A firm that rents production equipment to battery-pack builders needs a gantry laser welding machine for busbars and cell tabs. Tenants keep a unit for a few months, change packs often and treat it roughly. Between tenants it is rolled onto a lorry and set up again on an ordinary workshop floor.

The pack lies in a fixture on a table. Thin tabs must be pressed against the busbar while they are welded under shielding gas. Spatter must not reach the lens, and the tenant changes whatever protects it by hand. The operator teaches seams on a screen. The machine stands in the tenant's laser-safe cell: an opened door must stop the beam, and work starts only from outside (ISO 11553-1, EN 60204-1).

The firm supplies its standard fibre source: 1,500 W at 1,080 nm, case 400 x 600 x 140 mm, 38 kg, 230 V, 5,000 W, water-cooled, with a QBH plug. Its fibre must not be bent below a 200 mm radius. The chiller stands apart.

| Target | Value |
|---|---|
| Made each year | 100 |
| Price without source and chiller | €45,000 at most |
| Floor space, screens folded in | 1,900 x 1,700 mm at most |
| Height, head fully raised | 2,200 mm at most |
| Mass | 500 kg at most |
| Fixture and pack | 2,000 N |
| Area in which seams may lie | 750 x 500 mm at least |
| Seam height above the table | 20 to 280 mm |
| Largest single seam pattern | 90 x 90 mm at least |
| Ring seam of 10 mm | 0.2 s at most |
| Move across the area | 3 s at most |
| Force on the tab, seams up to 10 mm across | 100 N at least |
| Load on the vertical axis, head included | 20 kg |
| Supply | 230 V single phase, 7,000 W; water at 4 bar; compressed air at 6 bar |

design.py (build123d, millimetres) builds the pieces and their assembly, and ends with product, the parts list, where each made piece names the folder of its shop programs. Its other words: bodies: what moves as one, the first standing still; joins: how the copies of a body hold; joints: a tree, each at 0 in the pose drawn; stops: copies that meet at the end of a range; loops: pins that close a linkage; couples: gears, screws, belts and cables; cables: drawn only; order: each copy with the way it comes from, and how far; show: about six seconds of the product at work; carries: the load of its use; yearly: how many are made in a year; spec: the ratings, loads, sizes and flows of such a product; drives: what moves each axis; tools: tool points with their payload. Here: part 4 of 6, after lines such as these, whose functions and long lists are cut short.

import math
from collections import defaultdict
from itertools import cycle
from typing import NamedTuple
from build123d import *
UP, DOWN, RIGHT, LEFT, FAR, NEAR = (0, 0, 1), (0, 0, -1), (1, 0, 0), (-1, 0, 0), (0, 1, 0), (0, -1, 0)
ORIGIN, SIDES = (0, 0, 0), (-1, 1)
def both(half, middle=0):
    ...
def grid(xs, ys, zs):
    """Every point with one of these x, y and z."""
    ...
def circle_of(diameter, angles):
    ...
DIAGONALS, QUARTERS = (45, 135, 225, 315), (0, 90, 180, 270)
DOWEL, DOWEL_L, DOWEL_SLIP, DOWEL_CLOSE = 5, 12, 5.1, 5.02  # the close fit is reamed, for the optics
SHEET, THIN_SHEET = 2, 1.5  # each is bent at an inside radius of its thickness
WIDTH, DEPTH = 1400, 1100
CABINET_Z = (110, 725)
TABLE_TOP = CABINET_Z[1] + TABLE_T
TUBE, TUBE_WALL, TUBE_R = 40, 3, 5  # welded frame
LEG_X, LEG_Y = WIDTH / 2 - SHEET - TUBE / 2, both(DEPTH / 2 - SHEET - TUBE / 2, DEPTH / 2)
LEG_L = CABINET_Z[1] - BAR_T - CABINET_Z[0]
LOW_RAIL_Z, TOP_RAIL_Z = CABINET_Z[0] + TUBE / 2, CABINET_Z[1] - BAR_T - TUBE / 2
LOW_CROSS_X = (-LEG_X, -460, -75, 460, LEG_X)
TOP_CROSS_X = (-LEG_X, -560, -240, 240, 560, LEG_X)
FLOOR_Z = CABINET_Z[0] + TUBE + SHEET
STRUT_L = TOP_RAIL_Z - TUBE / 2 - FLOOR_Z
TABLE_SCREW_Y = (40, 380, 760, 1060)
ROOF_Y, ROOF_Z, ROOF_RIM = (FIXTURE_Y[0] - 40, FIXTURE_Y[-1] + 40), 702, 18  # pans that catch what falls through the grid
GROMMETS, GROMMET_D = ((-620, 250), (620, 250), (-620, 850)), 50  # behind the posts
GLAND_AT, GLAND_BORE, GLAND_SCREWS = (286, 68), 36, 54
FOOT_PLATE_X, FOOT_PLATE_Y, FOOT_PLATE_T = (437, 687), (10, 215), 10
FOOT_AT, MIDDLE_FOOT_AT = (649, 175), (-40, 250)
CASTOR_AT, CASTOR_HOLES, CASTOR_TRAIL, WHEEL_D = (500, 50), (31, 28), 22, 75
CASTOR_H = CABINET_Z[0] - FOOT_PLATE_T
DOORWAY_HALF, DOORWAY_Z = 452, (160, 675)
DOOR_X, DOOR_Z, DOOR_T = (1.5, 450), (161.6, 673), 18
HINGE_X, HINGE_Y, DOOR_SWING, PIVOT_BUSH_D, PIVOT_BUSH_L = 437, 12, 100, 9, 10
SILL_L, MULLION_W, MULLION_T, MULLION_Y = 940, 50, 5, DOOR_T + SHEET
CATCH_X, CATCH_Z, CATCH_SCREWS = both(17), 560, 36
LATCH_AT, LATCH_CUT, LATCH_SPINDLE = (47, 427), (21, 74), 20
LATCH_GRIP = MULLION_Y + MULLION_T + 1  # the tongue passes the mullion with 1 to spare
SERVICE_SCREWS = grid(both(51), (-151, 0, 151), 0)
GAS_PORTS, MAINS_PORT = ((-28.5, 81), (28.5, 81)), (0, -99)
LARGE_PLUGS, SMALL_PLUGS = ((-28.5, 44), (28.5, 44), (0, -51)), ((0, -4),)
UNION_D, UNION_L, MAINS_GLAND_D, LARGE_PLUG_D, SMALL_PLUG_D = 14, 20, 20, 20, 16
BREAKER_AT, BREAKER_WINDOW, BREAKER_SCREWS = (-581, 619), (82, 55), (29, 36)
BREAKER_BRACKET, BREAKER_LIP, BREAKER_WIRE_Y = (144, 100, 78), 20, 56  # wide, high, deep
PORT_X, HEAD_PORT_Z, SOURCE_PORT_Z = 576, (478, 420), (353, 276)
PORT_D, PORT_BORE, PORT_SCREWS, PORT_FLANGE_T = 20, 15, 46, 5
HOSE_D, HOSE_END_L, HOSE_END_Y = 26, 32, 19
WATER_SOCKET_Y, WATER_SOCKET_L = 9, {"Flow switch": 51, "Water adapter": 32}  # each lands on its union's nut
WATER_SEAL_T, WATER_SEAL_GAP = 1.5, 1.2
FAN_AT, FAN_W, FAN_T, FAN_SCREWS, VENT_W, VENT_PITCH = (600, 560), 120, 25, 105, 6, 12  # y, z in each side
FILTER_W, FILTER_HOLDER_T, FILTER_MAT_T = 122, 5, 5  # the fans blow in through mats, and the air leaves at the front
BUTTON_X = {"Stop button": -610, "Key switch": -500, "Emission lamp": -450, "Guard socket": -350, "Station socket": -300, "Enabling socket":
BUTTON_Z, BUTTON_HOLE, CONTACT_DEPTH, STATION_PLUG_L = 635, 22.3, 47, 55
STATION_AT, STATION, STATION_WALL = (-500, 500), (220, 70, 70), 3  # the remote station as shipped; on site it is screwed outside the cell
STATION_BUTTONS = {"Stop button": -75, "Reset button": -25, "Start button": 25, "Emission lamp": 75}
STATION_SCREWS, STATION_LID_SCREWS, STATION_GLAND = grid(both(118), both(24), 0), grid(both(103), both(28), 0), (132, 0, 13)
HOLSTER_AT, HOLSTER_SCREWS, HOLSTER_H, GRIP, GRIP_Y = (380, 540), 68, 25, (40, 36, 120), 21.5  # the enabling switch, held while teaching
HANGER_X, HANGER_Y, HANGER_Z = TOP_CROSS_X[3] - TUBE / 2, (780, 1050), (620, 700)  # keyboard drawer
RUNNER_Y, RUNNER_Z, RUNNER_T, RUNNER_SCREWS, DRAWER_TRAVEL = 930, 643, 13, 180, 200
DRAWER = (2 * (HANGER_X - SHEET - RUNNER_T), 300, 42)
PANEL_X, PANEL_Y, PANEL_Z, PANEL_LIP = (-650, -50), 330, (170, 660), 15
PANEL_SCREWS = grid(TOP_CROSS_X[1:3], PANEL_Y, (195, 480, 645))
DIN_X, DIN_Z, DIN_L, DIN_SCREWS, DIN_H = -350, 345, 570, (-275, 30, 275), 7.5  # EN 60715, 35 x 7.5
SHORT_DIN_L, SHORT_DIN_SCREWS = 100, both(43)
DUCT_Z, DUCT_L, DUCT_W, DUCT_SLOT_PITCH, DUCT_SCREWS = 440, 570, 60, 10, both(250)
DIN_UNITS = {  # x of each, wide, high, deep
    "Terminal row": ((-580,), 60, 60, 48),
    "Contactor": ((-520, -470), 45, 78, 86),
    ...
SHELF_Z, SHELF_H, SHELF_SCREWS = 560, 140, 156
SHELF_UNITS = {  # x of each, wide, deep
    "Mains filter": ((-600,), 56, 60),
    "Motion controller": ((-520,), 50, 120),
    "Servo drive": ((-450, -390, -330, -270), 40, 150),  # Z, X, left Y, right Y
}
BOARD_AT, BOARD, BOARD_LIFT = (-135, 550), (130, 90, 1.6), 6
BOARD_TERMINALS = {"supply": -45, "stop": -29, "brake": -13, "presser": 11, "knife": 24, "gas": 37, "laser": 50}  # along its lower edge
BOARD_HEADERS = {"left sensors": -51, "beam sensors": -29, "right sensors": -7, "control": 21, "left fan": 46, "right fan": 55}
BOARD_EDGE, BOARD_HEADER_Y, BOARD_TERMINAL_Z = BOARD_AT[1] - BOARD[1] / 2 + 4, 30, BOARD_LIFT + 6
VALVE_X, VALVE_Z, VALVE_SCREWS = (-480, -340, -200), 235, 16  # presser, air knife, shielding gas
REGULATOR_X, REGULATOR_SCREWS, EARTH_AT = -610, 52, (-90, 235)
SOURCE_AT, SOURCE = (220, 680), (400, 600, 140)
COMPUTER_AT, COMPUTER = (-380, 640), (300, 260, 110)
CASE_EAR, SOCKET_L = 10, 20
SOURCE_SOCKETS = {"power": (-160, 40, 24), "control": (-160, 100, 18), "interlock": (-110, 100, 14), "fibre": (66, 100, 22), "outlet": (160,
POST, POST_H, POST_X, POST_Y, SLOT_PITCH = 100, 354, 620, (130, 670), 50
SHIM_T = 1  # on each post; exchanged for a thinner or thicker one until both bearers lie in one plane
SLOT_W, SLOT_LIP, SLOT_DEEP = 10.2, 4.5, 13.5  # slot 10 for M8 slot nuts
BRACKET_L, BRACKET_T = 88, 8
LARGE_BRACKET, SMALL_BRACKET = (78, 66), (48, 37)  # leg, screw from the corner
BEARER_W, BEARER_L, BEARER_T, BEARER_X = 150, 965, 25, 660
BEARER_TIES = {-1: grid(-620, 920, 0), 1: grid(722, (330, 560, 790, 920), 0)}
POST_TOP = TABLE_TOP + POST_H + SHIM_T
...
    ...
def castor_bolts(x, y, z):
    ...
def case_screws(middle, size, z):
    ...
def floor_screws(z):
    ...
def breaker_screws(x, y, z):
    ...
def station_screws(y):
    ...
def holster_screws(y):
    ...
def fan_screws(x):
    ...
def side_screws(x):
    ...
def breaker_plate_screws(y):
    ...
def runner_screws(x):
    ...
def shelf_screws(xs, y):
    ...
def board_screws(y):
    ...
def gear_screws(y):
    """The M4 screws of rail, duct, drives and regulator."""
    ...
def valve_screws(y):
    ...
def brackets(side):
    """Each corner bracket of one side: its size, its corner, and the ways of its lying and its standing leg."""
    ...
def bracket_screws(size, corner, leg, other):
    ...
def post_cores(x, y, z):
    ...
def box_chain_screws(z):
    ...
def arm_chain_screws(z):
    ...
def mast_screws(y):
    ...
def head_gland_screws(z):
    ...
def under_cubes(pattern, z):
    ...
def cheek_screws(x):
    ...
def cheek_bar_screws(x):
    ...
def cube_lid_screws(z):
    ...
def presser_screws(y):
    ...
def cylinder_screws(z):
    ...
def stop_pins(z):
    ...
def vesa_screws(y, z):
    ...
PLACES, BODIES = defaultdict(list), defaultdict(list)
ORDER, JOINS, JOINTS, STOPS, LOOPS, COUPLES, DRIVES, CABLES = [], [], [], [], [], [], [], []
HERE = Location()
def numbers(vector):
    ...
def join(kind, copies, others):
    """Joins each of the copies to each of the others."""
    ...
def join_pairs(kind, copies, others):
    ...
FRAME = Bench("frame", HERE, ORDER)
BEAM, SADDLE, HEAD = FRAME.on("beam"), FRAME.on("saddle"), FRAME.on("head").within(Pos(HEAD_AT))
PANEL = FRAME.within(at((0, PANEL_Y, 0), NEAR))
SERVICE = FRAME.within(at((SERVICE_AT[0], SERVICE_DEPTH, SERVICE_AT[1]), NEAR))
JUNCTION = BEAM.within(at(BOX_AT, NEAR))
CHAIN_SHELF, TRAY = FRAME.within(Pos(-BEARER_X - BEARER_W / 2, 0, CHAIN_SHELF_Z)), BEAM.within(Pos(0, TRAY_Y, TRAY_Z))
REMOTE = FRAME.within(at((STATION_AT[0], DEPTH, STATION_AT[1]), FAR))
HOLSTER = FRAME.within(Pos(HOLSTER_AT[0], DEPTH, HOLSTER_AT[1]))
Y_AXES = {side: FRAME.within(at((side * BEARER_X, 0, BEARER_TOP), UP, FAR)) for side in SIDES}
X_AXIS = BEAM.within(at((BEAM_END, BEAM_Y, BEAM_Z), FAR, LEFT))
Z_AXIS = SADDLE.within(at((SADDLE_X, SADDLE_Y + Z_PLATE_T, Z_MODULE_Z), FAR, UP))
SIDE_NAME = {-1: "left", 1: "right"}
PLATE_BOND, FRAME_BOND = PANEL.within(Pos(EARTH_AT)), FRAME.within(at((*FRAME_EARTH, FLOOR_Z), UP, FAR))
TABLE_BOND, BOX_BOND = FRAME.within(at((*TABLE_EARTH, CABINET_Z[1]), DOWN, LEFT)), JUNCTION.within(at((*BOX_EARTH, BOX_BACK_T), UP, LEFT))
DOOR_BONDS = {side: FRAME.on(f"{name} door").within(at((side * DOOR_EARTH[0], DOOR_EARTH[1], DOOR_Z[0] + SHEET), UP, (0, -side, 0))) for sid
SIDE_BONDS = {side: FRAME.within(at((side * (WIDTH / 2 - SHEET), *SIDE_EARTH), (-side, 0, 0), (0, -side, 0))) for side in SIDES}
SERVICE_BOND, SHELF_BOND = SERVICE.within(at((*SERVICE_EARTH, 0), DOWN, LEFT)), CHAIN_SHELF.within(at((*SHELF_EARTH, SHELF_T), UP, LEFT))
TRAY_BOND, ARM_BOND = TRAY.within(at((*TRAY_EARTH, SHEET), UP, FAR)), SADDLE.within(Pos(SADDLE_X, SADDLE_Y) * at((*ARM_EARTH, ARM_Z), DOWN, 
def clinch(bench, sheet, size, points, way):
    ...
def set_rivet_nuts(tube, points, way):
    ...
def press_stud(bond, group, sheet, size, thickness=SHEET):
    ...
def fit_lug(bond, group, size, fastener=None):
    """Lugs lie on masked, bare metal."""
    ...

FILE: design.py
def weld_cabinet():
    put, middle = FRAME.put, DEPTH / 2

    def crossing(xs, z):
        return [at((x, middle, z), NEAR) for x in xs[1:-1]]

    def sides(z):
        return [at((side * LEG_X, middle, z), (0, -side, 0), UP) for side in SIDES]

    low = put("Long rail", at((0, LEG_Y[0], LOW_RAIL_Z), RIGHT))
    low_cross = put("Cross rail", crossing(LOW_CROSS_X, LOW_RAIL_Z), UP)
    low += put("Long rail", at((0, LEG_Y[1], LOW_RAIL_Z), RIGHT), UP)
    legs = put("Frame leg", [Pos(x, y, CABINET_Z[0] + LEG_L / 2) * Rot(0, 0, turn) for y, turn in zip(LEG_Y, (180, 0)) for x in both(LEG_X)], UP)
    low_sides = put("Side rail", sides(LOW_RAIL_Z), DOWN)
    group = FRAME.aside()
    floor = group.put("Cabinet floor", Pos(0, 0, FLOOR_Z))
    clinch(group, floor, 4, floor_screws(FLOOR_Z - SHEET), DOWN)
    press_stud(FRAME_BOND, group, floor, 6)
    FRAME.fit("floor", group, UP, LEG_L)
    top = put("Door rail", at((0, LEG_Y[0], TOP_RAIL_Z), RIGHT), UP) + put("Long rail", at((0, LEG_Y[1], TOP_RAIL_Z), RIGHT), UP)
    top_sides, top_cross = put("Side rail", sides(TOP_RAIL_Z), UP), put("Cross rail", crossing(TOP_CROSS_X, TOP_RAIL_Z), UP)
    for long_rails, cross_rails, side_rails in ((low, low_cross, low_sides), (top, top_cross, top_sides)):
        join("weld", long_rails, cross_rails)
        join_pairs("weld", legs, side_rails * 2)
        join_pairs("weld", legs, [rail for rail in long_rails for _ in SIDES])
    struts = put("Panel strut", [Pos(x, PANEL_Y + SHEET + TUBE / 2, FLOOR_Z + STRUT_L / 2) for x in TOP_CROSS_X[1:3]], FAR)
    join("weld", floor, low_cross + low_sides + struts)
    join_pairs("weld", struts, top_cross)
    join_pairs("weld", put("Drawer hanger", [Pos(x, 0) for x in both(HANGER_X - SHEET / 2)], UP, 120), top_cross[1:3])
    for n, name in enumerate(("Roof pan", "Middle roof pan", "Roof pan")):
        join("weld", put(name, Pos(sum(TOP_CROSS_X[n + 1 : n + 3]) / 2, 0, ROOF_Z), UP), top_cross[n : n + 2])
    join_pairs("weld", put("Table bar", [Pos(x, 0, CABINET_Z[1]) for x in TOP_CROSS_X], UP), [top_sides[0], *top_cross, top_sides[1]])
    ends = (Pos(0, 0, CABINET_Z[0] - FOOT_PLATE_T / 2), Pos(0, DEPTH, CABINET_Z[0] - FOOT_PLATE_T / 2) * Rot(180, 0, 0))
    plates = put("Foot plate", [end * Rot(0, turn, 0) for end in ends for turn in (180, 0)], DOWN)
    join_pairs("weld", plates * 2, low_sides * 2 + low_cross[::2] * 2)
    plates = put("Middle foot plate", [Pos(MIDDLE_FOOT_AT[0], 0) * end for end in ends], DOWN)
    join_pairs("weld", plates * 2, low + low_cross[1:2] * 2)
    join("weld", put("Pivot bush", [Pos(x, HINGE_Y, DOORWAY_Z[1]) for x in both(HINGE_X)], DOWN), top[:1])
    sill = put("Door sill", Pos(0, 0, DOORWAY_Z[0]), NEAR)
    join("weld", sill, low[:1])
    join("weld", put("Mullion", Pos(0, MULLION_Y), NEAR), sill + top[:1])
    rear = put("Rear skin", HERE, NEAR)
    group = SERVICE.aside()
    recess = group.put("Service recess", Pos(0, 0, -SHEET))
    clinch(group, recess, 4, moved(SERVICE_SCREWS, z=-SHEET), DOWN)
    SERVICE.fit("recess", group, DOWN)
    join("weld", rear, [*legs[:2], low[0], top[0], *recess])
    group = FRAME.aside()
    front = group.put("Front skin", Pos(0, DEPTH))
    clinch(group, front, 4, station_screws(DEPTH - SHEET) + holster_screws(DEPTH - SHEET), NEAR)
    FRAME.fit("front", group, FAR)
    join("weld", front, [*legs[2:], low[1], top[1]])
    for rails, z in ((low_sides, LOW_RAIL_Z), (top_sides, TOP_RAIL_Z)):
        for rail, side in zip(rails, SIDES):
            set_rivet_nuts(rail, [p for p in side_screws(side * (WIDTH / 2 - SHEET)) if p[2] == z], (side, 0, 0))
    for strut, points in zip(struts, (PANEL_SCREWS[:3], PANEL_SCREWS[3:])):
        set_rivet_nuts(strut, moved(points, y=SHEET), NEAR)
    fit_lug(FRAME_BOND, FRAME, 6)


def fit_feet():
    for n, place in enumerate(grid(both(CASTOR_AT[0]), (CASTOR_AT[1], DEPTH - CASTOR_AT[1]), CASTOR_H), 1):
        plate, axle = FRAME.within(Pos(place)), (-CASTOR_TRAIL, 0, WHEEL_D / 2 - CASTOR_H)
        fork = plate.joint(f"castor swivel {n}", "hinge", f"castor fork {n}", ORIGIN, UP)
        wheel = fork.joint(f"castor axle {n}", "hinge", f"castor wheel {n}", axle, FAR)
        plate.step(plate.lay("Castor plate") + fork.lay("Castor fork") + wheel.lay("Castor wheel", at(axle, FAR)), DOWN)
        for side in SIDES:
            plate.stick("Hexagon bolt M8x12", [p for p in castor_bolts(0, 0, -4) if p[1] * side > 0], DOWN, 14, (0, 40 * side, 0))
    feet = [Pos(x, y) for xs, near in ((both(FOOT_AT[0]), FOOT_AT[1]), MIDDLE_FOOT_AT) for x, y, _ in grid(xs, (near, DEPTH - near), 0)]
    for n, place in enumerate(feet, 1):
        foot = FRAME.within(place).aside()
        foot.step(foot.lay("Foot stem") + foot.lay("Foot base") + foot.lay("Foot pad"))
        foot.put("Thin nut M16", at((0, 0, CASTOR_H), DOWN), UP)
        FRAME.fit(f"foot {n}", foot, DOWN)


def fit_unions(bench, name, points, thickness):
    bench.stick(name, moved(points, z=thickness), UP)
    bench.stick("Thin nut M14x1", moved(points), DOWN)


def fit_ports():
    panel = SERVICE.aside()
    sheet = panel.put("Service panel")
    press_stud(SERVICE_BOND, panel, sheet, 4, THIN_SHEET)
    fit_lug(SERVICE_BOND, panel, 4)
    fit_unions(panel, "Gas union", GAS_PORTS, THIN_SHEET)
    join("snap", panel.stick("Large hole plug", moved(LARGE_PLUGS, z=THIN_SHEET), UP) + panel.stick("Small hole plug", moved(SMALL_PLUGS, z=THIN_SHEET), UP), sheet)
    panel.stick("Mains gland", [(*MAINS_PORT, THIN_SHEET)], UP)
    panel.stick("Gland nut", [(*MAINS_PORT, 0)], DOWN)
    FRAME.fit("service panel", panel, NEAR)
    SERVICE.stick("Button screw M4x8", moved(SERVICE_SCREWS, z=THIN_SHEET), UP)
    fit_unions(FRAME.within(at((PORT_X, SHEET, 0), NEAR)), "Water union", grid(0, HEAD_PORT_Z, 0), SHEET)
    FRAME.stick("Water seal", grid(PORT_X, UNION_L - (WATER_SEAL_T - WATER_SEAL_GAP) / 2, HEAD_PORT_Z), FAR)
    for name, z in zip(WATER_SOCKET_L, HEAD_PORT_Z):
        FRAME.stick(name, [(PORT_X, WATER_SOCKET_Y, z)], FAR)
    for name, z in zip(("outlet", "inlet"), SOURCE_PORT_Z):
        port = FRAME.within(at((PORT_X, SHEET, z), FAR)).aside()
        join("weld", port.put("Water flange"), port.put("Water nipple", Pos(0, 0, PORT_FLANGE_T / 2), UP))
        FRAME.fit(f"water {name}", port, FAR, 100)
    FRAME.stick("Cap screw M5x8", grid(both(PORT_SCREWS / 2, PORT_X), 0, SOURCE_PORT_Z), NEAR)


def fit_main_breaker():
    site, deep = FRAME.within(Pos(BREAKER_AT[0], SHEET, BREAKER_AT[1])), BREAKER_BRACKET[2]
    bracket = site.aside()
    sheet = bracket.put("Breaker bracket")
    clinch(bracket, sheet, 4, breaker_screws(0, SHEET, 0), FAR)
    clinch(bracket, sheet, 4, breaker_plate_screws(deep - SHEET), NEAR)
    site.fit("breaker bracket", bracket, FAR)
    site.stick("Button screw M4x8", breaker_screws(0, -SHEET, 0), NEAR)
    plate = site.within(Pos(0, deep)).aside()
    clinch(plate, plate.put("Breaker plate"), 4, grid(SHORT_DIN_SCREWS, SHEET, 0), FAR)
    face = plate.within(at(ORIGIN, NEAR))
    join("snap", fit_rail(face, "Short DIN rail", SHORT_DIN_SCREWS), face.step(face.lay("Main breaker") + face.lay("Breaker lever"), UP)[:1])
    site.fit("main breaker", plate, FAR, 100)
    site.stick("Button screw M4x8", breaker_plate_screws(deep + SHEET), FAR)


def fit_buttons(bench, buttons):
    for name, x in buttons.items():
        bench.put(name, Pos(x, 0), UP)
        bench.put(f"{name} contacts", Pos(x, 0), DOWN)


def fit_stations():
    front = FRAME.within(at((0, DEPTH, BUTTON_Z), FAR))
    fit_buttons(front, BUTTON_X)
    front.put("Station plug", Pos(BUTTON_X["Station socket"], 0), UP)
    front.put("Enabling plug", Pos(BUTTON_X["Enabling socket"], 0), UP)
    holster = HOLSTER.put("Switch holster", HERE, FAR)
    HOLSTER.stick("Button screw M4x8", grid(both(HOLSTER_SCREWS / 2), STATION_WALL, HOLSTER_H / 2), FAR)
    join("rests", HOLSTER.put("Enabling switch", Pos(0, GRIP_Y, STATION_WALL), UP), holster)
    REMOTE.put("Station box", HERE, UP)
    REMOTE.stick("Button screw M4x8", moved(STATION_SCREWS, z=STATION_WALL), UP)
    top = REMOTE.within(Pos(0, 0, STATION[2] + SHEET))
    lid = top.aside()
    lid.put("Station lid")
    fit_buttons(lid, STATION_BUTTONS)
    top.fit("station lid", lid, UP)
    top.stick("Button screw M4x12", STATION_LID_SCREWS, UP)


def fit_rail(bench, name, screws):
    rail = bench.put(name, HERE, UP, 100)
    bench.stick("Button screw M4x6", grid(screws, 0, 1), UP, 100)
    return rail


def fit_controls():
    group = FRAME.aside()
    plate, panel = group.put("Mounting plate", Pos(0, PANEL_Y)), group.within(PANEL.frame)
    join("press", group.put("Standoff", [at(p, NEAR) for p in board_screws(PANEL_Y + SHEET)], FAR), plate)
    clinch(group, plate, 4, gear_screws(PANEL_Y + SHEET), FAR)
    clinch(group, plate, 3, valve_screws(PANEL_Y + SHEET), FAR)
    press_stud(PLATE_BOND, group, plate, 6)
    fit_lug(PLATE_BOND, group, 6)
    rail = fit_rail(panel.within(Pos(DIN_X, DIN_Z)), "DIN rail", DIN_SCREWS)
    for name, (xs, *_) in DIN_UNITS.items():
        join("snap", panel.stick(name, grid(xs, DIN_Z, 0), UP), rail)
    panel.put("Wire duct", Pos(DIN_X, DUCT_Z), UP)
    panel.stick("Button screw M4x8", moved(grid(DUCT_SCREWS, DUCT_Z, 2), DIN_X), UP, 80)
    for name, (xs, *_) in SHELF_UNITS.items():
        panel.stick(name, grid(xs, SHELF_Z, 0), UP)
        group.stick("Button screw M4x8", shelf_screws(xs, PANEL_Y - 3), NEAR)
    panel.put("Interface board", Pos(*BOARD_AT, BOARD_LIFT), UP)
    group.stick("Button screw M3x8", board_screws(PANEL_Y - BOARD_LIFT - BOARD[2]), NEAR)
    panel.stick("Presser valve", grid(VALVE_X[0], VALVE_Z, 0), UP)
    panel.stick("Stop valve", grid(VALVE_X[1:], VALVE_Z, 0), UP)
    group.stick("Cap screw M3x25", valve_screws(PANEL_Y - 18), NEAR)
    panel.put("Regulator", Pos(REGULATOR_X, VALVE_Z), UP)
    panel.stick("Button screw M4x8", grid(REGULATOR_X, both(REGULATOR_SCREWS / 2, VALVE_Z), 3), UP)
    FRAME.fit("control plate", group, NEAR, 20, (-WIDTH / 2, 0, 0))
    FRAME.stick("Button screw M5x16", PANEL_SCREWS, NEAR)
    for name, middle, size, way in (("Laser source", SOURCE_AT, SOURCE, RIGHT), ("Computer", COMPUTER_AT, COMPUTER, LEFT)):
        FRAME.put(name, Pos(*middle, FLOOR_Z), way, WIDTH / 2)
        FRAME.stick("Button screw M4x8", case_screws(middle, size, FLOOR_Z + 3), UP, size[2] + 20)
    for n, (name, height) in enumerate(zip(("outlet", "inlet"), SOURCE_PORT_Z), 1):
        x, z, _ = SOURCE_SOCKETS[name]
        for place, tail in ((at((PORT_X, HOSE_END_Y, height), FAR, LEFT), f"Water nipple-{n}"), (at((SOURCE_AT[0] + x, SOURCE_AT[1] - SOURCE[1] / 2, FLOOR_Z + z), NEAR), "Laser source-1")):
            end = FRAME.within(place)
            hose = end.put("Hose end", HERE, UP)
            join("press", hose, [tail])
            join("clamp", end.put("Hose clip", Pos(0, 0, 4), UP), hose)


def fit_drawer():
    drawer = FRAME.joint("drawer", "slide", "drawer", (0, RUNNER_Y, RUNNER_Z), FAR, range=[0, DRAWER_TRAVEL], holds_by=["Runner slide-1", "Runner channel-1"])
    for side in SIDES:
        place = at((side * (HANGER_X - SHEET), RUNNER_Y, RUNNER_Z), (-side, 0, 0))
        FRAME.step(FRAME.lay("Runner channel", place) + drawer.lay("Runner slide", place), (-side, 0, 0))
        FRAME.stick("Button screw M4x6", runner_screws(side * HANGER_X), (side, 0, 0))
    group = drawer.within(Pos(0, DEPTH, RUNNER_Z)).aside()
    tray = group.put("Drawer tray", Pos(0, 0, -DRAWER[2] / 2))
    join("weld", tray, group.put("Drawer front", HERE, FAR))
    join("rests", group.put("Keyboard", Pos(0, -DRAWER_TRAVEL / 2, THIN_SHEET - DRAWER[2] / 2), UP), tray)
    FRAME.fit("drawer", group, FAR, DRAWER[1] + 20)
    for side in SIDES:
        drawer.stick("Button screw M4x6", runner_screws(side * (DRAWER[0] / 2 - THIN_SHEET)), (-side, 0, 0), 12, (0, -30, 30), (0, -DRAWER[1], 0), (0, 0, -200), (side * WIDTH / 2, 0, 0))


def close_cabinet():
    for side, name in SIDE_NAME.items():
        group, outward = FRAME.aside(), (side, 0, 0)
        press_stud(SIDE_BONDS[side], group, group.put("Side panel", Pos(side * (WIDTH - SHEET) / 2, 0)), 4)
        fit_lug(SIDE_BONDS[side], group, 4)
        fan = group.within(at((side * (WIDTH / 2 - SHEET), *FAN_AT), (-side, 0, 0)))
        fan.step(fan.lay("Fan frame") + fan.joint(f"{name} fan", "hinge", f"{name} fan rotor", ORIGIN, UP).lay("Fan rotor"), UP)
        inlet = group.within(at((side * WIDTH / 2, *FAN_AT), outward))
        inlet.put("Filter holder", HERE, UP)
        group.stick("Button screw M4x12", fan_screws(side * (WIDTH / 2 + SHEET)), outward)
        inlet.put("Filter mat", Pos(0, 0, FILTER_HOLDER_T), UP)
        inlet.put("Filter cover", HERE, UP)
        fan.put("Fan guard", Pos(0, 0, FAN_T), UP)
        fan.stick("Button screw M4x10", grid(both(FAN_SCREWS / 2), both(FAN_SCREWS / 2), FAN_T + THIN_SHEET), UP)
        FRAME.fit(f"{name} side", group, outward)
        FRAME.stick("Button screw M5x16", side_screws(side * WIDTH / 2), outward)
    catches = FRAME.put("Door catch", [Pos(x, MULLION_Y, CATCH_Z) for x in CATCH_X], NEAR)
    FRAME.stick("Button screw M4x8", grid(CATCH_X, MULLION_Y - 3, both(CATCH_SCREWS / 2, CATCH_Z)), NEAR)
    FRAME.stick("Nylon washer M6", grid(both(HINGE_X), HINGE_Y, DOORWAY_Z[0]), UP)
    for side, catch in zip(SIDES, catches):
        name, first = f"{SIDE_NAME[side]} door", {"latch": 90, **({"right door": DOOR_SWING} if side < 0 else {})}
        door_leaf = FRAME.joint(name, "hinge", name, (side * HINGE_X, HINGE_Y, DOOR_Z[0]), (0, 0, side), range=[0, DOOR_SWING], holds_by=[catch, f"{name.capitalize()}-1"], after=first)
        group = door_leaf.aside()
        leaf = group.put(name.capitalize(), at(ORIGIN, FAR, LEFT))
        if side < 0:
            join("weld", leaf, group.put("Door strip", Pos(0, DOOR_T), FAR))  # spot welds at 75 pitch
        press_stud(DOOR_BONDS[side], group, leaf, 4)
        fit_lug(DOOR_BONDS[side], group, 4)
        FRAME.fit(name, group, NEAR)
    FRAME.put("Nylon washer M6", [at(p, DOWN) for p in grid(both(HINGE_X), HINGE_Y, DOORWAY_Z[1])], NEAR)
    for z, way in zip(DOORWAY_Z, (UP, DOWN)):
        FRAME.stick("Pivot screw", grid(both(HINGE_X), HINGE_Y, z), way, 30, (0, 100, 0))
    latch = door_leaf.within(at((LATCH_AT[0], 0, LATCH_AT[1]), NEAR))
    handle = latch.within(Pos(0, LATCH_SPINDLE)).joint("latch", "hinge", "latch handle", ORIGIN, UP, range=[0, 90], holds_by=["Latch handle-1", "Latch body-1"])
    latch.step(latch.lay("Latch body") + handle.lay("Latch handle"), UP)
    latch.put("Latch clamp", HERE, DOWN)
    handle.put("Latch tongue", Pos(0, 0, -LATCH_GRIP), DOWN)
    group = FRAME.aside()
    table = group.put("Table", Pos(0, 0, TABLE_TOP))
    fit_lug(TABLE_BOND, group, 4, "Button screw M4x8")
    FRAME.fit("table", group, UP)
    FRAME.stick("Countersunk screw M6x16", grid(TOP_CROSS_X, TABLE_SCREW_Y, TABLE_TOP), UP)
    join("snap", FRAME.stick("Table grommet", moved(GROMMETS, z=TABLE_TOP), UP), table)
    FRAME.put("Sleeve gland", Pos(*GLAND_AT, TABLE_TOP), UP)
    FRAME.stick("Cap screw M5x16", grid(both(GLAND_SCREWS / 2, GLAND_AT[0]), GLAND_AT[1], TABLE_TOP + 8), UP)


def fit_brackets(rows):
    for size, corner, out, up in rows:
        FRAME.put("Large bracket" if size == LARGE_BRACKET else "Small bracket", Plane(corner, out, Vector(out).cross(Vector(up))).location, out, 100)
        for leg, way in ((out, up), (up, out)):
            FRAME.stick("Screw with washer M8x20", bracket_screws(size, corner + Vector(way) * BRACKET_T, leg, way), way, 25)


def erect_posts(side):
    rows = brackets(side)
    FRAME.stick("Post", grid(side * POST_X, POST_Y, TABLE_TOP), UP)
    nuts = [at(p, out, up) for size, corner, out, up in rows for p in bracket_screws(size, corner - Vector(out) * SLOT_LIP, up, out)]
    FRAME.put("Slot nut", nuts + [at(p, LEFT, UP) for p in moved(LUG_SCREWS, SLOT_LIP) if side < 0], UP, POST_H)
    fit_brackets(row for row in rows if row[3] == UP)
    FRAME.stick("Post shim", grid(side * POST_X, POST_Y, POST_TOP - SHIM_T), UP)
    FRAME.put(f"{SIDE_NAME[side]} bearer".capitalize(), Pos(side * BEARER_X, 0, BEARER_TOP), UP)
    FRAME.stick("Cap screw M8x30", [p for y in POST_Y for p in post_cores(side * POST_X, y, BEARER_TOP - 9)], UP)
    fit_brackets(row for row in rows if row[3] == DOWN)
    for point in moved(BEARER_TIES[side], z=POST_TOP):
        fit_tie(FRAME, point, DOWN)


def motor_place(module, plugs):
    return at((module.motor, 0, module.size.axis), LEFT, plugs)


def plug_points(module):
    """The sockets for power and encoder, on the motor."""
    return (MOTOR_W / 2, 0, POWER_PLUG_FROM - module.motor_l), (MOTOR_W / 2, ENCODER_PLUG_Y, -ENCODER_PLUG_FROM - module.motor_l)


def build_module(name, module, site, moves, plugs, speed, pinned=True):
    """A linear module is built on the bench and then screwed to its site; plugs is the way the motor's sockets face."""
    size, axis, lift = module.size, name[-1], module.size.lift
    kind, motor_kind = "Wide" if size == WIDE else "Narrow", "Brake motor" if module.motor_l == BRAKE_MOTOR_L else "Motor"
    travel, beyond = [-module.pose, module.stroke - module.pose], module.length - module.thrust
    base = site.aside()
    slide = base.on(moves) if moves in BODIES else base.joint(axis, "slide", moves, (module.carriage, 0, size.axis), RIGHT, range=travel)
    spindle = base.joint(f"{name} screw", "hinge", f"{name} spindle", (module.thrust, 0, size.axis), RIGHT)
    shoulder, idle_shoulder = module.thrust + THRUST_LIP, module.start - IDLE_INSET

    def on_axis(x, way=RIGHT):
        return at((x, 0, size.axis), way)

    def round_axis(x, places):
        return [(x, y, size.axis + z) for y, z in places]

    def bridge(piece, x, middle, way, far):
        base.put(f"{kind} {piece}", Pos(x, 0, size.axis), way, far)
        base.stick("Cap screw M6x50", grid(middle, both(size.block_screw), SHOULDER_Z + lift), UP, 80)

    bed = base.put(f"{axis} base")
    join("press", base.stick("Dowel", grid(module.thrust + THRUST_FOOT / 2, both(size.block_screw), SEAT_Z + lift - DOWEL_L / 2), UP), bed)
    if pinned:
        join("press", base.stick("Dowel", grid(module.pins, size.mount, DOWEL_L / 2), DOWN), bed)
    bridge("thrust block", module.thrust, module.thrust_x, UP, 80)
    base.stick(f"{axis} rail", grid(0, both(size.rail), SEAT_Z + lift), UP)
    base.stick("Cap screw M4x16", grid(module.rail_holes, both(size.rail), SEAT_Z + lift + RAIL_W - RAIL_SINK), UP)
    slide.put("Rail block", [Pos(module.carriage + x, y, z) for x, y, z in grid(size.blocks, both(size.rail), SEAT_Z + lift)], LEFT, module.carriage + size.carriage)
    base.stick("Travel sensor", grid(module.sensors, size.sensor, BED_Z + lift), UP)
    base.stick("Cap screw M3x8", grid(module.sensors, size.sensor, BED_Z + lift + 4), UP)

    group, nut_x = slide.aside(), module.carriage + size.carriage / 2 - NUT_NOTCH
    carriage = group.put(f"{kind} carriage", Pos(module.carriage, 0))
    join("press", group.stick("Dowel", grid(module.carriage, both(size.wing), MODULE_H + lift - DOWEL_L / 2), UP), carriage)
    for end in SIDES:
        group.stick("Buffer", grid(module.carriage + end * size.carriage / 2, both(size.rail), BUFFER_Z + lift), (end, 0, 0))
    pair = group.step(spindle.lay(f"{axis} ball screw", on_axis(shoulder)) + slide.lay(f"{axis} ball nut", on_axis(nut_x)), RIGHT, nut_x + 20)
    group.stick(f"Cap screw M{size.nut[4]}x20", round_axis(nut_x + 10, size.nut_screws), RIGHT)
    base.fit(f"{name} carriage", group, LEFT, JOURNAL_L + STUB_L + 2 * THRUST_LIP, (0, 0, 80))
    slide.stick("Cap screw M4x16", moved(size.block_screws, module.carriage, 0, DECK_Z + lift + 12), UP)
    COUPLES.append({"follows": f"{name} screw", "drive": axis, "ratio": -360 / module.lead, "between": pair, "unit": True})

    base.step(base.lay("Thrust bearing outer", on_axis(shoulder)) + spindle.lay("Thrust bearing inner", on_axis(shoulder)), RIGHT)
    base.put("Bearing retainer", on_axis(shoulder + THRUST_W), RIGHT)
    base.stick("Cap screw M4x12", round_axis(shoulder + THRUST_W + RETAINER_T, circle_of(RETAINER_PCD, DIAGONALS)), RIGHT)
    spindle.put("Bearing spacer", on_axis(shoulder + THRUST_W), RIGHT)
    spindle.put("Lock nut", on_axis(shoulder + THRUST_W + SPACER_L), RIGHT)
    bridge("idle block", module.idle, module.block_x[0], LEFT, module.start + 20)
    base.step(base.lay("Idle bearing outer", on_axis(idle_shoulder, LEFT)) + spindle.lay("Idle bearing inner", on_axis(idle_shoulder, LEFT)), LEFT)
    join("snap", spindle.put("Circlip", on_axis(idle_shoulder - IDLE_W, LEFT), LEFT), pair[:1])

    coupling = spindle.put("Coupling", on_axis(module.thrust + COUPLING_FROM), RIGHT)
    bridge("motor plate", module.motor - MOTOR_PLATE_T, module.block_x[1], RIGHT, beyond)
    motor = base.within(motor_place(module, plugs))
    case, encoder, rotor = motor.step(motor.lay(f"{motor_kind} case") + motor.lay(f"{motor_kind} encoder", Pos(0, 0, -module.motor_l)) + motor.on(spindle.body).lay(f"{motor_kind} rotor"), DOWN)
    join("clamp", coupling, [pair[0], rotor])
    spindle.within(on_axis(module.thrust + COUPLING_FROM)).stick("Cap screw M3x12", COUPLING_SCREWS, FAR)
    base.stick("Cap screw M5x16", round_axis(module.motor + MOTOR_FLANGE_T, circle_of(MOTOR_PCD, DIAGONALS)), RIGHT, 150)
    thrust = round(2000 * math.pi * SCREW_EFFICIENCY * MOTOR_TORQUE / module.lead, -1)
    DRIVES.append({"joint": axis, "by": [case, rotor], "rated": thrust, "peak": 3 * thrust, "speed": speed, "brake": motor_kind == "Brake motor"})

    for cap, x, end in ((f"{kind} end cap", CAP_T, -1), ("Wide end cap" if size == WIDE else "Motor cap", module.length - CAP_T, 1)):
        face = base.within(at((x, 0, 0), (end, 0, 0), (0, end, 0)))
        face.put(cap, HERE, UP, 150)
        face.stick("Button screw M3x16", moved(size.cap_screws, z=CAP_T - 2), UP)
    for plug, socket, point in zip(("Power plug", "Encoder plug"), (case, encoder), plug_points(module)):
        join("press", motor.put(plug, Pos(point), RIGHT, 15), [socket])  # a latching plug
    base.put(f"{axis} cover", HERE, UP)
    base.stick("Button screw M3x8", grid(module.block_x, COVER_SCREWS, COVER_Z + COVER_T + lift), UP)
    site.fit(f"{name} module", base, UP)
    site.stick("Cap screw M5x20", grid(module.mounts, both(size.mount), LEDGE_Z - 6), UP, 100)


def build_beam():
    for side, name in SIDE_NAME.items():
        BEAM.put("Spacer plate", Pos(side * BEARER_X, GANTRY_Y, SPACER_Z), UP)
        BEAM.stick("Cap screw M6x16", moved(grid(both(NARROW.wing), NARROW.blocks, BEAM_FOOT_Z - 6.5), side * BEARER_X, GANTRY_Y), UP)
        support = BEAM.within(Pos(side * UPRIGHT_X, UPRIGHT_Y, UPRIGHT_Z)).aside()
        join("press", support.put(f"{name} upright".capitalize()), support.stick("Dowel", grid(UPRIGHT_DOWELS, 0, DOWEL_L / 2), DOWN))
        support.put("Beam foot" if side > 0 else "Left beam foot", Pos(0, 0, -BEAM_FOOT[2]), DOWN)
        support.stick("Cap screw M8x20", grid(UPRIGHT_SCREWS, 0, 8.5 - BEAM_FOOT[2]), DOWN)
        BEAM.fit(f"{name} beam support", support, UP)
    near_row, far_row = (grid([middle + x for middle in both(BEARER_X) for x in FOOT_SCREW_X], UPRIGHT_Y + y, UPRIGHT_Z) for y in FOOT_SCREW_Y)
    BEAM.stick("Button screw M6x25", near_row, UP)
    build_module("X", X_MODULE, X_AXIS, "saddle", FAR, 350)
    BEAM.stick("Button screw M6x25", far_row, UP)  # both rows are tightened once the beam is square
    for x in X_TIES:
        fit_tie(X_AXIS, (x, WIDE.half, TIE_Z + WIDE.lift), FAR)
    box = JUNCTION.aside()
    back, walls = box.put("Box back"), box.put("Box inner wall", HERE, UP) + box.put("Box outer wall", Rot(0, 0, 180), LEFT)
    join("weld", walls, back + box.put("Box rim", Pos(0, 0, BOX[2] - BOX_RIM_T), UP))
    JUNCTION.fit("junction box", box, UP, 120)
    JUNCTION.stick("Button screw M5x12", moved(BOX_SCREWS, z=BOX_BACK_T), UP, 130)
    fit_lug(BOX_BOND, JUNCTION, 4, "Button screw M4x6")
    rail = JUNCTION.within(Pos(*BOX_RAIL_AT, BOX_BACK_T))
    join("snap", fit_rail(rail, "Short DIN rail", SHORT_DIN_SCREWS), rail.put("Terminal row", HERE, UP, 120))
    tray = TRAY.aside()
    press_stud(TRAY_BOND, tray, tray.put("Chain tray"), 4)
    fit_lug(TRAY_BOND, tray, 4)
    TRAY.fit("chain tray", tray, RIGHT, TRAY_TONGUE[0] + 15, (0, -120, 0))
    BEAM.stick("Button screw M5x10", grid(TRAY_SCREW_X, TRAY_Y - SHEET, TRAY_SCREW_Z), NEAR, 100)


def fit_tie(bench, point, way):
    tie = bench.within(at(point, way))
    tie.put("Tie mount", HERE, UP)
    tie.stick("Button screw M4x8", [(0, 0, 3)], UP)


def build_saddle():
    plate = SADDLE.within(Pos(SADDLE_X, SADDLE_Y))
    plate.put("Z plate", HERE, FAR)
    plate.stick("Cap screw M6x25", grid(WIDE.blocks, Z_PLATE_T - 6.5, both(WIDE.wing, BEAM_Z)), FAR)
    build_module("Z", Z_MODULE, Z_AXIS, "head", DOWN, 250)
    group = plate.aside()
    bracket = group.put("Chain bracket")
    join("weld", bracket, group.put("Bracket gusset", [Pos(x, 0) for x in both((ARM_W - SHEET) / 2)], UP))
    press_stud(ARM_BOND, group, bracket, 4)
    fit_lug(ARM_BOND, group, 4)
    plate.fit("chain bracket", group, NEAR)
    plate.stick("Button screw M5x10", moved(ARM_SCREWS, y=-SHEET), NEAR)
    join("snap", plate.stick("Sheet grommet", [(*ARM_GROMMET, ARM_Z)], UP), bracket)
    for name, place in LINE_CONNECTORS.items():
        plate.put(f"{name} connector", Pos(ARM_GROMMET) * Pos(place), NEAR)


def fit_galvo(name, galvo):
    """A galvanometer gets its mirror on the bench and then goes into its bore."""
    stator = galvo.aside()
    rotor = stator.joint(name, "hinge", name, ORIGIN, UP, range=list(both(MIRROR_SWING))).within(Rot(0, 0, 45))
    DRIVES.append({"joint": name, "by": stator.step(stator.lay("Galvo stator") + rotor.lay("Galvo rotor")), "rated": 0.06, "peak": 0.3, "speed": 600})
    clip = rotor.within(Pos(0, 0, GALVO_NOSE + CLIP_GAP))
    join("glue", clip.put("Mirror clip", HERE, UP), clip.put(name.capitalize(), Pos(0, 0, CLIP_L - MIRROR_GRIP), UP))
    clip.stick("Set screw M3x4", [(0, GALVO_FLAT + 4, CLIP_SCREW_Z)], FAR)
    galvo.fit(f"{name} motor", stator, DOWN, 100)
    galvo.stick("Cap screw M4x12", grid(both(GALVO_SCREWS / 2), 0, -GALVO_FLANGE_T), DOWN)

def build_scanner(deck):
    block = deck.aside()
    join("press", block.put("Scanner block"), block.stick("Dowel", moved(SCAN_BLOCK_DOWELS, z=DOWEL_L / 2), DOWN))
    block.stick("Port plug", [(SCAN_BLOCK_X[1], GALLERY_Y, GALLERY_H)], RIGHT)
    fit_galvo("first mirror", block.within(at((ENTRY_X, FIRST_AXIS_Y, SCAN_BLOCK_H), DOWN, FAR)))
    fit_galvo("second mirror", block.within(at((SECOND_AXIS_X, SCAN_BLOCK_Y[1], BEAM_H), NEAR, UP)))
    block.put("Galvo driver", Pos(*DRIVER_AT, SCAN_BLOCK_H), UP)
    block.stick("Cap screw M3x8", grid(DRIVER_AT[0], both(DRIVER_SCREWS / 2, DRIVER_AT[1]), SCAN_BLOCK_H + 3), UP)
    deck.fit("scanner", block, UP)
    deck.stick("Cap screw M5x16", moved(SCAN_BLOCK_SCREWS, z=5.5 - HEAD_T), DOWN)
    for name, y, way in zip(("Scanner entry plate", "Scanner front plate"), END_PLATE_Y, (NEAR, FAR)):
        deck.put(name, Pos(0, y), way)
    deck.stick("Cap screw M4x16", grid(END_PLATE_SCREW_X, END_PLATE_Y, 4.5 - HEAD_T), DOWN)
    deck.put("Scanner side", Pos(HOOD_X[1], 0), UP, HOOD_H + 10)
    deck.put("Scanner hood", HERE, UP, HOOD_H + 10)
    for x, side in zip(HOOD_X, SIDES):
        deck.stick("Button screw M3x8", grid(x + side * THIN_SHEET, END_PLATE_Y, HOOD_SCREW_H), (side, 0, 0))


def fit_field_lens(deck):
    lens = deck.within(Pos(EXIT_X, MIRROR_Y, -HEAD_T - LENS_RING_T))
    lens.stick("Lens ring", [(0, 0, LENS_RING_T)], DOWN)
    lens.stick("Cap screw M4x16", moved(circle_of(LENS_RING_PCD, QUARTERS), z=4.5), DOWN)
    glass = -FIELD_LENS_L - GASKET_GAP
    for name, z in (("Field lens", 0), ("Glass gasket", glass - (GASKET_T - GASKET_GAP) / 2), ("Cover glass", glass - GLASS_T), ("Glass ring", glass - GLASS_T)):
        lens.put(name, Pos(0, 0, z), DOWN)


def build_cube(deck, y, mirror_name, lens_name, plugged=False):
    """A mirror at 45 degrees in its cube, under a barrel with one lens."""
    cube = deck.within(Pos(ENTRY_X, y)).aside()
    side = cube.within(at((CUBE / 2, 0, BEAM_H), RIGHT))
    block = cube.put("Mirror cube")
    join("press", block, cube.stick("Dowel", moved(CUBE_DOWELS, z=DOWEL_L / 2), DOWN) + side.stick("Dowel", moved(CUBE_LID_DOWELS, z=-DOWEL_L / 2), UP))
    if plugged:
        join("press", cube.stick("Dust plug", [(0, -CUBE / 2, BEAM_H)], NEAR), block)
    lid = side.aside()
    join("glue", lid.put("Mirror lid"), lid.put(mirror_name, Pos(0, 0, -SPIGOT_L) * FOLD_MIRROR_AT, DOWN))
    side.fit(mirror_name.lower(), lid, UP)
    side.stick("Button screw M3x16", cube_lid_screws(CUBE_LID_T), UP)
    barrel = cube.within(Pos(0, 0, CUBE_H)).aside()
    barrel.put("Lens barrel")
    barrel.put(lens_name, Pos(0, 0, LENS_SEAT_Z), DOWN)
    barrel.put("Lens lock ring", Pos(0, 0, LENS_SEAT_Z - 5), DOWN)
    cube.fit(lens_name.lower(), barrel, UP)
    cube.stick("Cap screw M4x12", moved(circle_of(BARREL_PCD, DIAGONALS), z=CUBE_H + BARREL_FLANGE_T), UP, 100)
    deck.fit(f"{mirror_name.lower()} cube", cube, UP, HOOD_H + 20)
    return deck.within(Pos(ENTRY_X, y, CUBE_H))


def fit_optics(deck):
    collimator = build_cube(deck, CUBE_Y[0], "Dichroic mirror", "Collimating lens").within(Pos(0, 0, BARREL_H + SOCKET_NUT_T))
    group = collimator.aside()
    group.put("Fibre socket")
    group.put("Socket lock ring", HERE, DOWN)
    collimator.fit("fibre socket", group, UP)
    collimator.put("Fibre plug", HERE, UP)
    viewer = build_cube(deck, CUBE_Y[1], "Camera mirror", "Camera lens", plugged=True)
    for name, z in (("Blocking glass", FILTER_SEAT_Z), ("Lens lock ring", FILTER_SEAT_Z + FILTER_T + 4), ("Focus mount", BARREL_H), ("Camera", BARREL_H + FOCUS_MOUNT_H)):
        viewer.put(name, Pos(0, 0, z), UP)
    deck.stick("Cap screw M5x16", under_cubes(CUBE_SCREWS, 5.5 - HEAD_T), DOWN)


def build_presser():
    group = HEAD.aside()
    group.put("Presser plate")
    block = group.within(Pos(EXIT_X, PRESSER_Y, GUIDE_BLOCK_Z)).aside()
    join("glue", block.put("Guide block"), block.put("Guide bush", [Pos(x, 0, -BUSH_PROUD) for x in both(ROD_PITCH / 2)], DOWN))  # retaining compound
    group.fit("guide", block, NEAR)
    block._replace(steps=group.steps).stick("Cap screw M5x40", grid(GUIDE_SCREW_X, GUIDE_STEP + GUIDE_SINK - YOKE[1] / 2, GUIDE_SCREW_H), NEAR)
    yoke = group.within(Pos(EXIT_X, PRESSER_Y, YOKE_TOP)).joint("presser", "slide", "presser", ORIGIN, UP, range=[0, PRESSER_STROKE])
    cylinder = group.within(Pos(EXIT_X, CYLINDER_Y, CYLINDER_Z)).aside()
    pair = cylinder.step(cylinder.lay("Cylinder body") + cylinder.on("presser").lay("Cylinder rod"))
    DRIVES.append({"joint": "presser", "by": pair, "rated": 125, "peak": 185, "speed": 100})  # at 4 and 6 bar
    cylinder.put("Presser switch", HERE, UP)
    cylinder.put("Cylinder bracket", Pos(0, 0, -CYLINDER_BRACKET_H), DOWN)
    cylinder.stick("Cap screw M5x25", cylinder_screws(5.5 - CYLINDER_BRACKET_H), DOWN)
    group.fit("cylinder", cylinder, FAR)
    group.stick("Button screw M6x20", [(EXIT_X, SLOT_BAR_Y[1], CYLINDER_Z - CYLINDER_BRACKET_H / 2)], NEAR)
    rods = yoke.aside()
    rods.put("Presser yoke")
    rods.stick("Guide rod", grid(both(ROD_PITCH / 2), 0, -ROD_SEAT), UP)
    rods.stick("Cap screw M6x16", grid(both(ROD_PITCH / 2), 0, ROD_SINK - YOKE[2]), DOWN)
    yoke.fit("yoke", rods, DOWN, ROD_L)
    yoke.stick("Rod stop washer", grid(both(ROD_PITCH / 2), 0, ROD_L - ROD_SEAT), UP)
    yoke.stick("Button screw M5x10", grid(both(ROD_PITCH / 2), 0, ROD_L - ROD_SEAT + ROD_STOP_T), UP)
    foot = yoke.within(Pos(0, 0, -YOKE[2] - TOE_T))
    foot.put("Presser foot", HERE, DOWN)
    foot.stick("Cap screw M4x16", moved(TOE_SCREWS, z=4.5), DOWN)
    foot.stick("Cap screw M6x16", [(0, CYLINDER_Y - PRESSER_Y, 7)], DOWN)
    foot.put("Presser nozzle", Pos(0, MIRROR_Y - PRESSER_Y), DOWN)
    foot.stick("Set screw M6x5", [(0, MIRROR_Y - PRESSER_Y + TOE_TIP, GAS_GALLERY_Z)], FAR)  # set in thread sealant
    foot.stick("Air fitting", [(0, MIRROR_Y - PRESSER_Y - GAS_INLET_FROM, TOE_T)], UP)
    join("snap", group.stick("Tube grommet", grid(TUBE_HOLE_X, SLOT_BAR_Y[1], TUBE_HOLE_Z), NEAR), ["Presser plate-1"])
    group.put("Air knife", Pos(EXIT_X, PRESSER_FACE, KNIFE_Z), FAR)
    group.stick("Cap screw M4x20", grid(both(KNIFE_SCREWS / 2, EXIT_X), PRESSER_FACE + KNIFE[1], KNIFE_Z), FAR)
    group.stick("Air fitting", [(EXIT_X, SLOT_BAR_Y[1], KNIFE_Z)], NEAR)
    group.put("Slotted bar", [Pos(x, 0) for x in SLOT_BAR_X], NEAR)
    group.stick("Screw with washer M5x20", presser_screws(SLOT_BAR_Y[0]), NEAR)
    HEAD.fit("presser", group, FAR, DECK_END)
    for x, side in zip(HEAD_X, SIDES):
        HEAD.stick("Cap screw M5x16", cheek_bar_screws(x + side * CHEEK_T), (side, 0, 0))


def build_head():
    group = HEAD.aside()
    group.put("Head plate")
    group.put("Head shelf", HERE, FAR)
    group.stick("Cap screw M5x16", grid(DECK_SCREW_X, 5.5, DECK_MID), NEAR)
    for x, side in zip(HEAD_X, SIDES):
        group.put("Head cheek", Pos(min(x, x + side * CHEEK_T), 0), (side, 0, 0))
        group.stick("Cap screw M5x16", cheek_screws(x + side * CHEEK_T), (side, 0, 0))
    valve = group.within(at((HEAD_X[1] + CHEEK_T, *FLOW_VALVE_AT), RIGHT))
    valve.put("Flow valve", HERE, DOWN)
    valve.put("Flow knob", HERE, UP)
    for place in CHEEK_TIES:
        fit_tie(group, (HEAD_X[1] + CHEEK_T, *place), RIGHT)
    group.put("Sleeve mast", HERE, FAR)
    group.stick("Cap screw M6x30", mast_screws(MAST_Y[1]), FAR)
    HEAD.fit("head frame", group, FAR)
    HEAD.stick("Cap screw M6x16", grid(both(NARROW.wing), HEAD_T - 6.5, NARROW.blocks), FAR)
    deck = HEAD.within(Pos(0, 0, DECK_TOP))
    build_scanner(deck)
    fit_optics(deck)
    deck.stick("Water fitting", grid(GALLERY_X, SCAN_BLOCK_Y[0], GALLERY_H), NEAR)
    deck.stick("Scanner connector", [(SCANNER_SOCKET[0], HOOD_Y[0], SCANNER_SOCKET[1])], NEAR, 15, (0, 0, HOOD_H))
    fit_field_lens(deck)
    HEAD.stick("Spot lamp", LAMPS, DOWN)
    build_presser()
    neck = HEAD.within(Pos(HEAD_X[0] - CHEEK_T, *GOOSENECK_AT))
    neck.step(neck.lay("Gooseneck") + neck.lay("Gas nozzle", Plane(GOOSENECK_PATH[-1], Vector(UP).cross(Vector(GAS_WAY)), GAS_WAY).location), LEFT)
    neck.stick("Gas cock", [(CHEEK_T, 0, 0)], RIGHT, 10, (0, 0, -100), (0, DECK_END, 0))
    HEAD.put("Sleeve arm", Pos(0, 0, MAST_Z[1]), UP)
    arm = HEAD.within(Pos(0, 0, MAST_Z[1] + SLEEVE_ARM_T))
    arm.stick("Cap screw M6x20", MAST_TOP_SCREWS, UP)
    arm.put("Sleeve gland", Pos(ENTRY_X, CUBE_Y[0]), UP)
    arm.stick("Cap screw M5x16", head_gland_screws(8), UP)


def chain_pivots(links, reach):
    """The pivots of a drag chain that starts along x and folds back to (reach, 2 CHAIN_R)."""

    def laid(bend):
        def along(s):
            turn = min(max(s - bend, 0) / CHAIN_R, math.pi)
            return min(s, bend) + CHAIN_R * math.sin(turn) - max(s - bend - math.pi * CHAIN_R, 0), CHAIN_R * (1 - math.cos(turn))

        s, pivots = 0, [(0, 0)]
        for _ in range(links):
            for _ in range(5):
                s += LINK_PITCH - math.dist(along(s), pivots[-1])
            pivots.append(along(s))
        return pivots

    bend = (links * LINK_PITCH + reach - math.pi * CHAIN_R) / 2
    for _ in range(5):
        bend += (reach - laid(bend)[-1][0]) / 2
    return laid(bend)


def chain_bends(links, reach):
    """How far each link is turned against the one before."""
    pivots = chain_pivots(links, reach)
    headings = [0] + [abs(math.degrees(math.atan2(b[1] - a[1], b[0] - a[0]))) for a, b in zip(pivots, pivots[1:])]
    return [b - a for a, b in zip(headings, headings[1:])]


def lay_chain(axis, fixed, moving_body, links, reach):
    """Returns each link's place, for the cables."""
    fixed.put("Chain fixed end", HERE, UP)
    places, link = [], fixed
    pins = [at((0, side * INNER_CHEEK[0], 0), (0, side, 0)) for side in SIDES]
    for n, bend in enumerate(chain_bends(links, reach), 1):
        link = link.joint(f"{axis} chain {n}", "hinge", f"{axis} link {n}", ORIGIN, NEAR, range=[round(-bend - 0.1, 1), round(LINK_BEND - bend, 1)], limp=True).within(Rot(0, -bend, 0))
        ORDER.append({"put": link.lay("Chain link") + link.lay("Chain pin", pins), "in_place": "opened"})
        places.append(link)
        link = link.within(Pos(LINK_PITCH, 0))
    end = link.on(moving_body)
    LOOPS.append({"between": [link.body, moving_body], "at": numbers(end.point(ORIGIN)), "axis": end.way(NEAR)})
    ORDER.append({"put": end.lay("Chain moving end") + end.lay("Chain pin", pins), "in_place": "opened"})
    return places


def fit_chains():
    shelf = CHAIN_SHELF.aside()
    press_stud(SHELF_BOND, shelf, shelf.put("Chain shelf"), 4, SHELF_T)
    fit_lug(SHELF_BOND, shelf, 4)
    FRAME.fit("chain shelf", shelf, LEFT)
    FRAME.stick("Button screw M5x10", grid(-BEARER_X - BEARER_W / 2 - SHELF_T, SHELF_SCREW_Y, SHELF_SCREW_Z), LEFT)
    y_start, x_start = FRAME.within(at(Y_CHAIN_AT, UP, FAR)), BEAM.within(Pos(X_CHAIN_AT))
    chains = lay_chain("Y", y_start, "beam", Y_LINKS, Y_CHAIN_REACH), lay_chain("X", x_start, "saddle", X_LINKS, X_CHAIN_REACH)
    for start, sheet in ((y_start, SHELF_T), (x_start, SHEET)):
        start.stick("Button screw M4x8", grid(-CHAIN_SCREW_X, both(CHAIN_SCREW_Y), -CHAIN_SEAT - sheet), DOWN, 20)
    JUNCTION.stick("Button screw M4x10", box_chain_screws(BOX_BACK_T), UP, 130)
    SADDLE.stick("Button screw M4x8", moved(arm_chain_screws(ARM_Z + SHEET), SADDLE_X, SADDLE_Y), UP)
    JUNCTION.put("Box lid", Pos(0, 0, BOX[2]), UP)
    JUNCTION.stick("Button screw M3x6", moved(LID_SCREWS, z=BOX[2] + THIN_SHEET), UP)
    return chains


def erect_pole():
    FRAME.put("Pole arm", Pos(POLE_AT[0], 0, TABLE_TOP), UP)
    FRAME.stick("Countersunk screw M6x20", moved(POLE_ARM_SCREWS, POLE_AT[0], 0, TABLE_TOP + POLE_ARM_T), UP)
    site = FRAME.within(Pos(POLE_AT))
    pole = site.aside()
    foot, tube = pole.put("Pole foot", Pos(0, 0, POLE_Z - POLE_FOOT_T)), pole.put("Pole tube", Pos(0, 0, POLE_Z) * Rot(0, 0, SADDLE_TURN), UP)
    join("weld", tube, foot + pole.within(Rot(0, 0, SADDLE_TURN)).stick("Weld nut", grid(0, -POLE_D / 2, POLE_CLAMP_Z), NEAR))
    site.fit("pole", pole, UP)
    site.stick("Cap screw M6x16", moved(POLE_FOOT_SCREWS, z=POLE_Z), UP)
    saddle = FRAME.within(CABLE_SADDLE).aside()
    strip = saddle.put("Saddle strip")
    for side in SIDES:
        join("weld", strip, saddle.put("Saddle cheek", Pos(0, side * (SADDLE_W + SHEET) / 2), (0, side, 0)))
    join("weld", strip, saddle.put("Saddle stem", Pos(0, 0, ARCH_TOP), DOWN))
    site.fit("cable saddle", saddle, UP, STEM_L)
    clamp = site.within(Rot(0, 0, SADDLE_TURN))
    clamp.stick("Cap screw M6x16", grid(0, STEM_PLAY - STEM_D / 2 - 16, POLE_CLAMP_Z), NEAR, 20)


def hang_monitors():
    middle = SWING_Z + SWING_T / 2
    lug = FRAME.put("Swing lug", at((-POST_X - POST / 2, POST_Y[1], SWING_Z), UP, FAR), LEFT)
    FRAME.stick("Screw with washer M8x20", moved(LUG_SCREWS, -LUG_T), LEFT)

    def pivot(bench, point, bolt, half):
        bench.stick(bolt, [(*point, middle - half)], DOWN, 100)
        bench.stick("Stop nut M8", [(*point, middle + half)], UP, 20)

    bars = FRAME.joint("monitor shoulder", "hinge", "swing bars", (*SWING_ROOT, middle), UP, range=SWING_RANGES[0], holds_by=["Swing bar-1", *lug], after=SWING_CLEAR)
    for name, z, turn in (("lower", SWING_Z - SWING_BAR_T, 0), ("upper", SWING_Z + SWING_T + SWING_BAR_T, 180)):
        bar = bars.within(Pos(SWING_ROOT[0] - SWING_BAR_L / 2, SWING_ROOT[1], z) * Rot(0, turn, 0)).aside()
        piece, pins = bar.put("Swing bar"), bar.stick("Dowel", stop_pins(SWING_BAR_T - DOWEL_L / 2), UP)
        join("press", piece, pins)
        bars.fit(f"{name} swing bar", bar, LEFT)
    for joint, ends, pair in (("shoulder", SWING_RANGES[0], [pins[0], *lug]), ("elbow", SWING_RANGES[1][1:], ["Swing link-1", pins[1]]), ("wrist", SWING_RANGES[2], ["Monitor plate-1", "Swing link-1"])):
        STOPS.extend({"joint": f"monitor {joint}", "at": angle, "between": pair} for angle in ends)
    pivot(bars, SWING_ROOT, "Cap screw M8x90", SWING_T / 2 + SWING_BAR_T)
    link = bars.joint("monitor elbow", "hinge", "swing link", (*SWING_ELBOW, middle), UP, range=SWING_RANGES[1], holds_by=["Swing link-1", "Swing bar-1"])
    link.put("Swing link", Pos(*SWING_ELBOW, SWING_Z), FAR)
    pivot(bars, SWING_ELBOW, "Cap screw M8x90", SWING_T / 2 + SWING_BAR_T)
    screens = link.joint("monitor wrist", "hinge", "monitors", (*SWING_WRIST, middle), UP, range=SWING_RANGES[2], holds_by=["Monitor clevis-1", "Swing link-1"], after=SWING_CLEAR)
    stand = screens.within(MONITOR)
    holder = stand.within(Pos(0, -MONITOR_BACK)).aside()
    join("weld", holder.put("Monitor plate"), holder.put("Monitor clevis", Pos(0, -VESA_PLATE_T, middle - MONITOR_AT[2]), NEAR))
    for name, z in (("Monitor", 0), ("Camera monitor", VIEWER_RISE)):
        holder.put(name, Pos(0, MONITOR_BACK, z), FAR)
        holder.stick("Button screw M4x12", vesa_screws(-VESA_PLATE_T, z), NEAR)
    stand.fit("monitors", holder, FAR, 4, (-100, 0, 0))
    pivot(screens, SWING_WRIST, "Cap screw M8x50", SWING_T / 2 + CLEVIS_T)
    for name, x in zip(("Screen plug", "Video plug"), VIDEO_X):
        join("press", stand.put(name, Pos(x, VIDEO_Y, -VIDEO_DROP), DOWN), ["Monitor-1"])  # plugged in
    FRAME.put("Ferrite", Plane(FERRITE_AT, z_dir=FERRITE_WAY).location, DOWN)
    return stand


weld_cabinet()
fit_feet()
fit_ports()
fit_main_breaker()
fit_stations()
fit_controls()
fit_drawer()
close_cabinet()
for hand in SIDES:
    erect_posts(hand)
    build_module(f"{SIDE_NAME[hand]} Y", Y_MODULE, Y_AXES[hand], "beam", (0, -hand, 0), 500, pinned=hand < 0)
build_beam()
build_saddle()
build_head()
Y_CHAIN, X_CHAIN = fit_chains()
erect_pole()
SCREENS = hang_monitors()


# ---------------------------------------------------------------- Cables and hoses

LEAD, CORE, EARTH, AIR, ORANGE, WATER, FIBRE = "black rubber", "grey plastic", "#9ab520 plastic", "black plastic", "#f0501e plastic", "blue plastic", "yellow plastic"
LEADS = {"Power": 6.5, "Encoder": 6, "Sensor": 4.5}
DUCT_LANES = cycle((DUCT_Z + up, out) for out in (14, 22, 30, 38, 46, 54) for up in (-10.5, -3.5, 3.5, 10.5))
GLAND_LANES = iter(moved(circle_of(23, range(0, 360, 36)), *GLAND_AT))
GROMMET_LANES = [iter(moved(circle_of(28, range(0, 360, 45)), *place)) for place in GROMMETS]
LEFT_SLACK = [(-625, 262, 900), (-690, 200, 975), (-772, 10, 1015), (-760, -25, 1072)]


def run(bench, *points):
    return [(bench.body, bench.point(p)) for p in points]


def aimed(bench, point, way):
    return [(bench.body, bench.point(point), Vector(bench.way(way)))]


def hang(d, finish, stations):
    CABLES.append({"d": d, "finish": finish, "through": [[body, *map(numbers, rest)] for body, *rest in stations]})


def wire(d, finish, stations, radius=None):
    """Laid straight from station to station, with a bend at each that has no direction of its own."""
    laid = []
    for n, (body, here, *way) in enumerate(stations):
        back, ahead = here - stations[max(n - 1, 0)][1], stations[min(n + 1, len(stations) - 1)][1] - here
        if way or not back.length or not ahead.length:
            laid.append((body, here, way[0] if way else (back + ahead).normalized()))
            continue
        room = min(back.length / (1.1 if n == 1 else 2.1), ahead.length / (1.1 if n == len(stations) - 2 else 2.1))
        reach = min((radius or 5 * d) * math.tan(math.radians(back.get_angle(ahead)) / 2) + 1, room)
        laid += [(body, here - back.normalized() * reach, back.normalized()), (body, here + ahead.normalized() * reach, ahead.normalized())]
    hang(d, finish, laid)


def terminal(name, n=0, x=0):
    """The side of a unit that faces the duct."""
    return (DIN_UNITS[name][0][n] + x, DIN_Z + DIN_UNITS[name][2] / 2) if name in DIN_UNITS else (SHELF_UNITS[name][0][n] + x, SHELF_Z - SHELF_H / 2)


def to_duct(start, x):
    """From a terminal into the duct and along it to x."""
    z, out = next(DUCT_LANES)
    slot = DUCT_SLOT_PITCH * round(start[0] / DUCT_SLOT_PITCH)
    first = [(*start, BOARD_TERMINAL_Z), (slot, DUCT_Z + DUCT_W / 2 + 15, out)] if start[1] == BOARD_EDGE else [(*start, out)]
    return [*first, (slot, z, out), (x, z, out)]


def ducted(d, start, end):
    points = to_duct(start, end[0])
    wire(d, CORE, run(PANEL, *points, (*end, points[-1][2])), 3 * d)


def behind(d, start, x, z, y):
    """Round the end of the mounting plate, to a socket that faces it."""
    points = run(PANEL, *to_duct(start, PANEL_X[1] + 20))
    _, out, height = points[-1][1]
    lane = PANEL_Y + 2 * (PANEL_Y - out) + 30
    wire(d, LEAD, points + run(FRAME, (PANEL_X[1] + 20, lane, height), (x, lane, z), (x, y, z)), 3 * d)


def board_terminal(name):
    return BOARD_AT[0] + BOARD_TERMINALS[name], BOARD_EDGE


def board_header(name):
    """From a header on the board's upper edge, out to the room before the drives."""
    x, z = BOARD_AT[0] + BOARD_HEADERS[name], BOARD_AT[1] + BOARD_HEADER_Y
    return run(PANEL, (x, z, BOARD_TERMINAL_Z), (x, z, 215 + BOARD_HEADERS[name] / 3))


def socket(middle, size, sockets, name):
    return middle[0] + sockets[name][0], middle[1] - size[1] / 2 - SOCKET_L, FLOOR_Z + sockets[name][1]
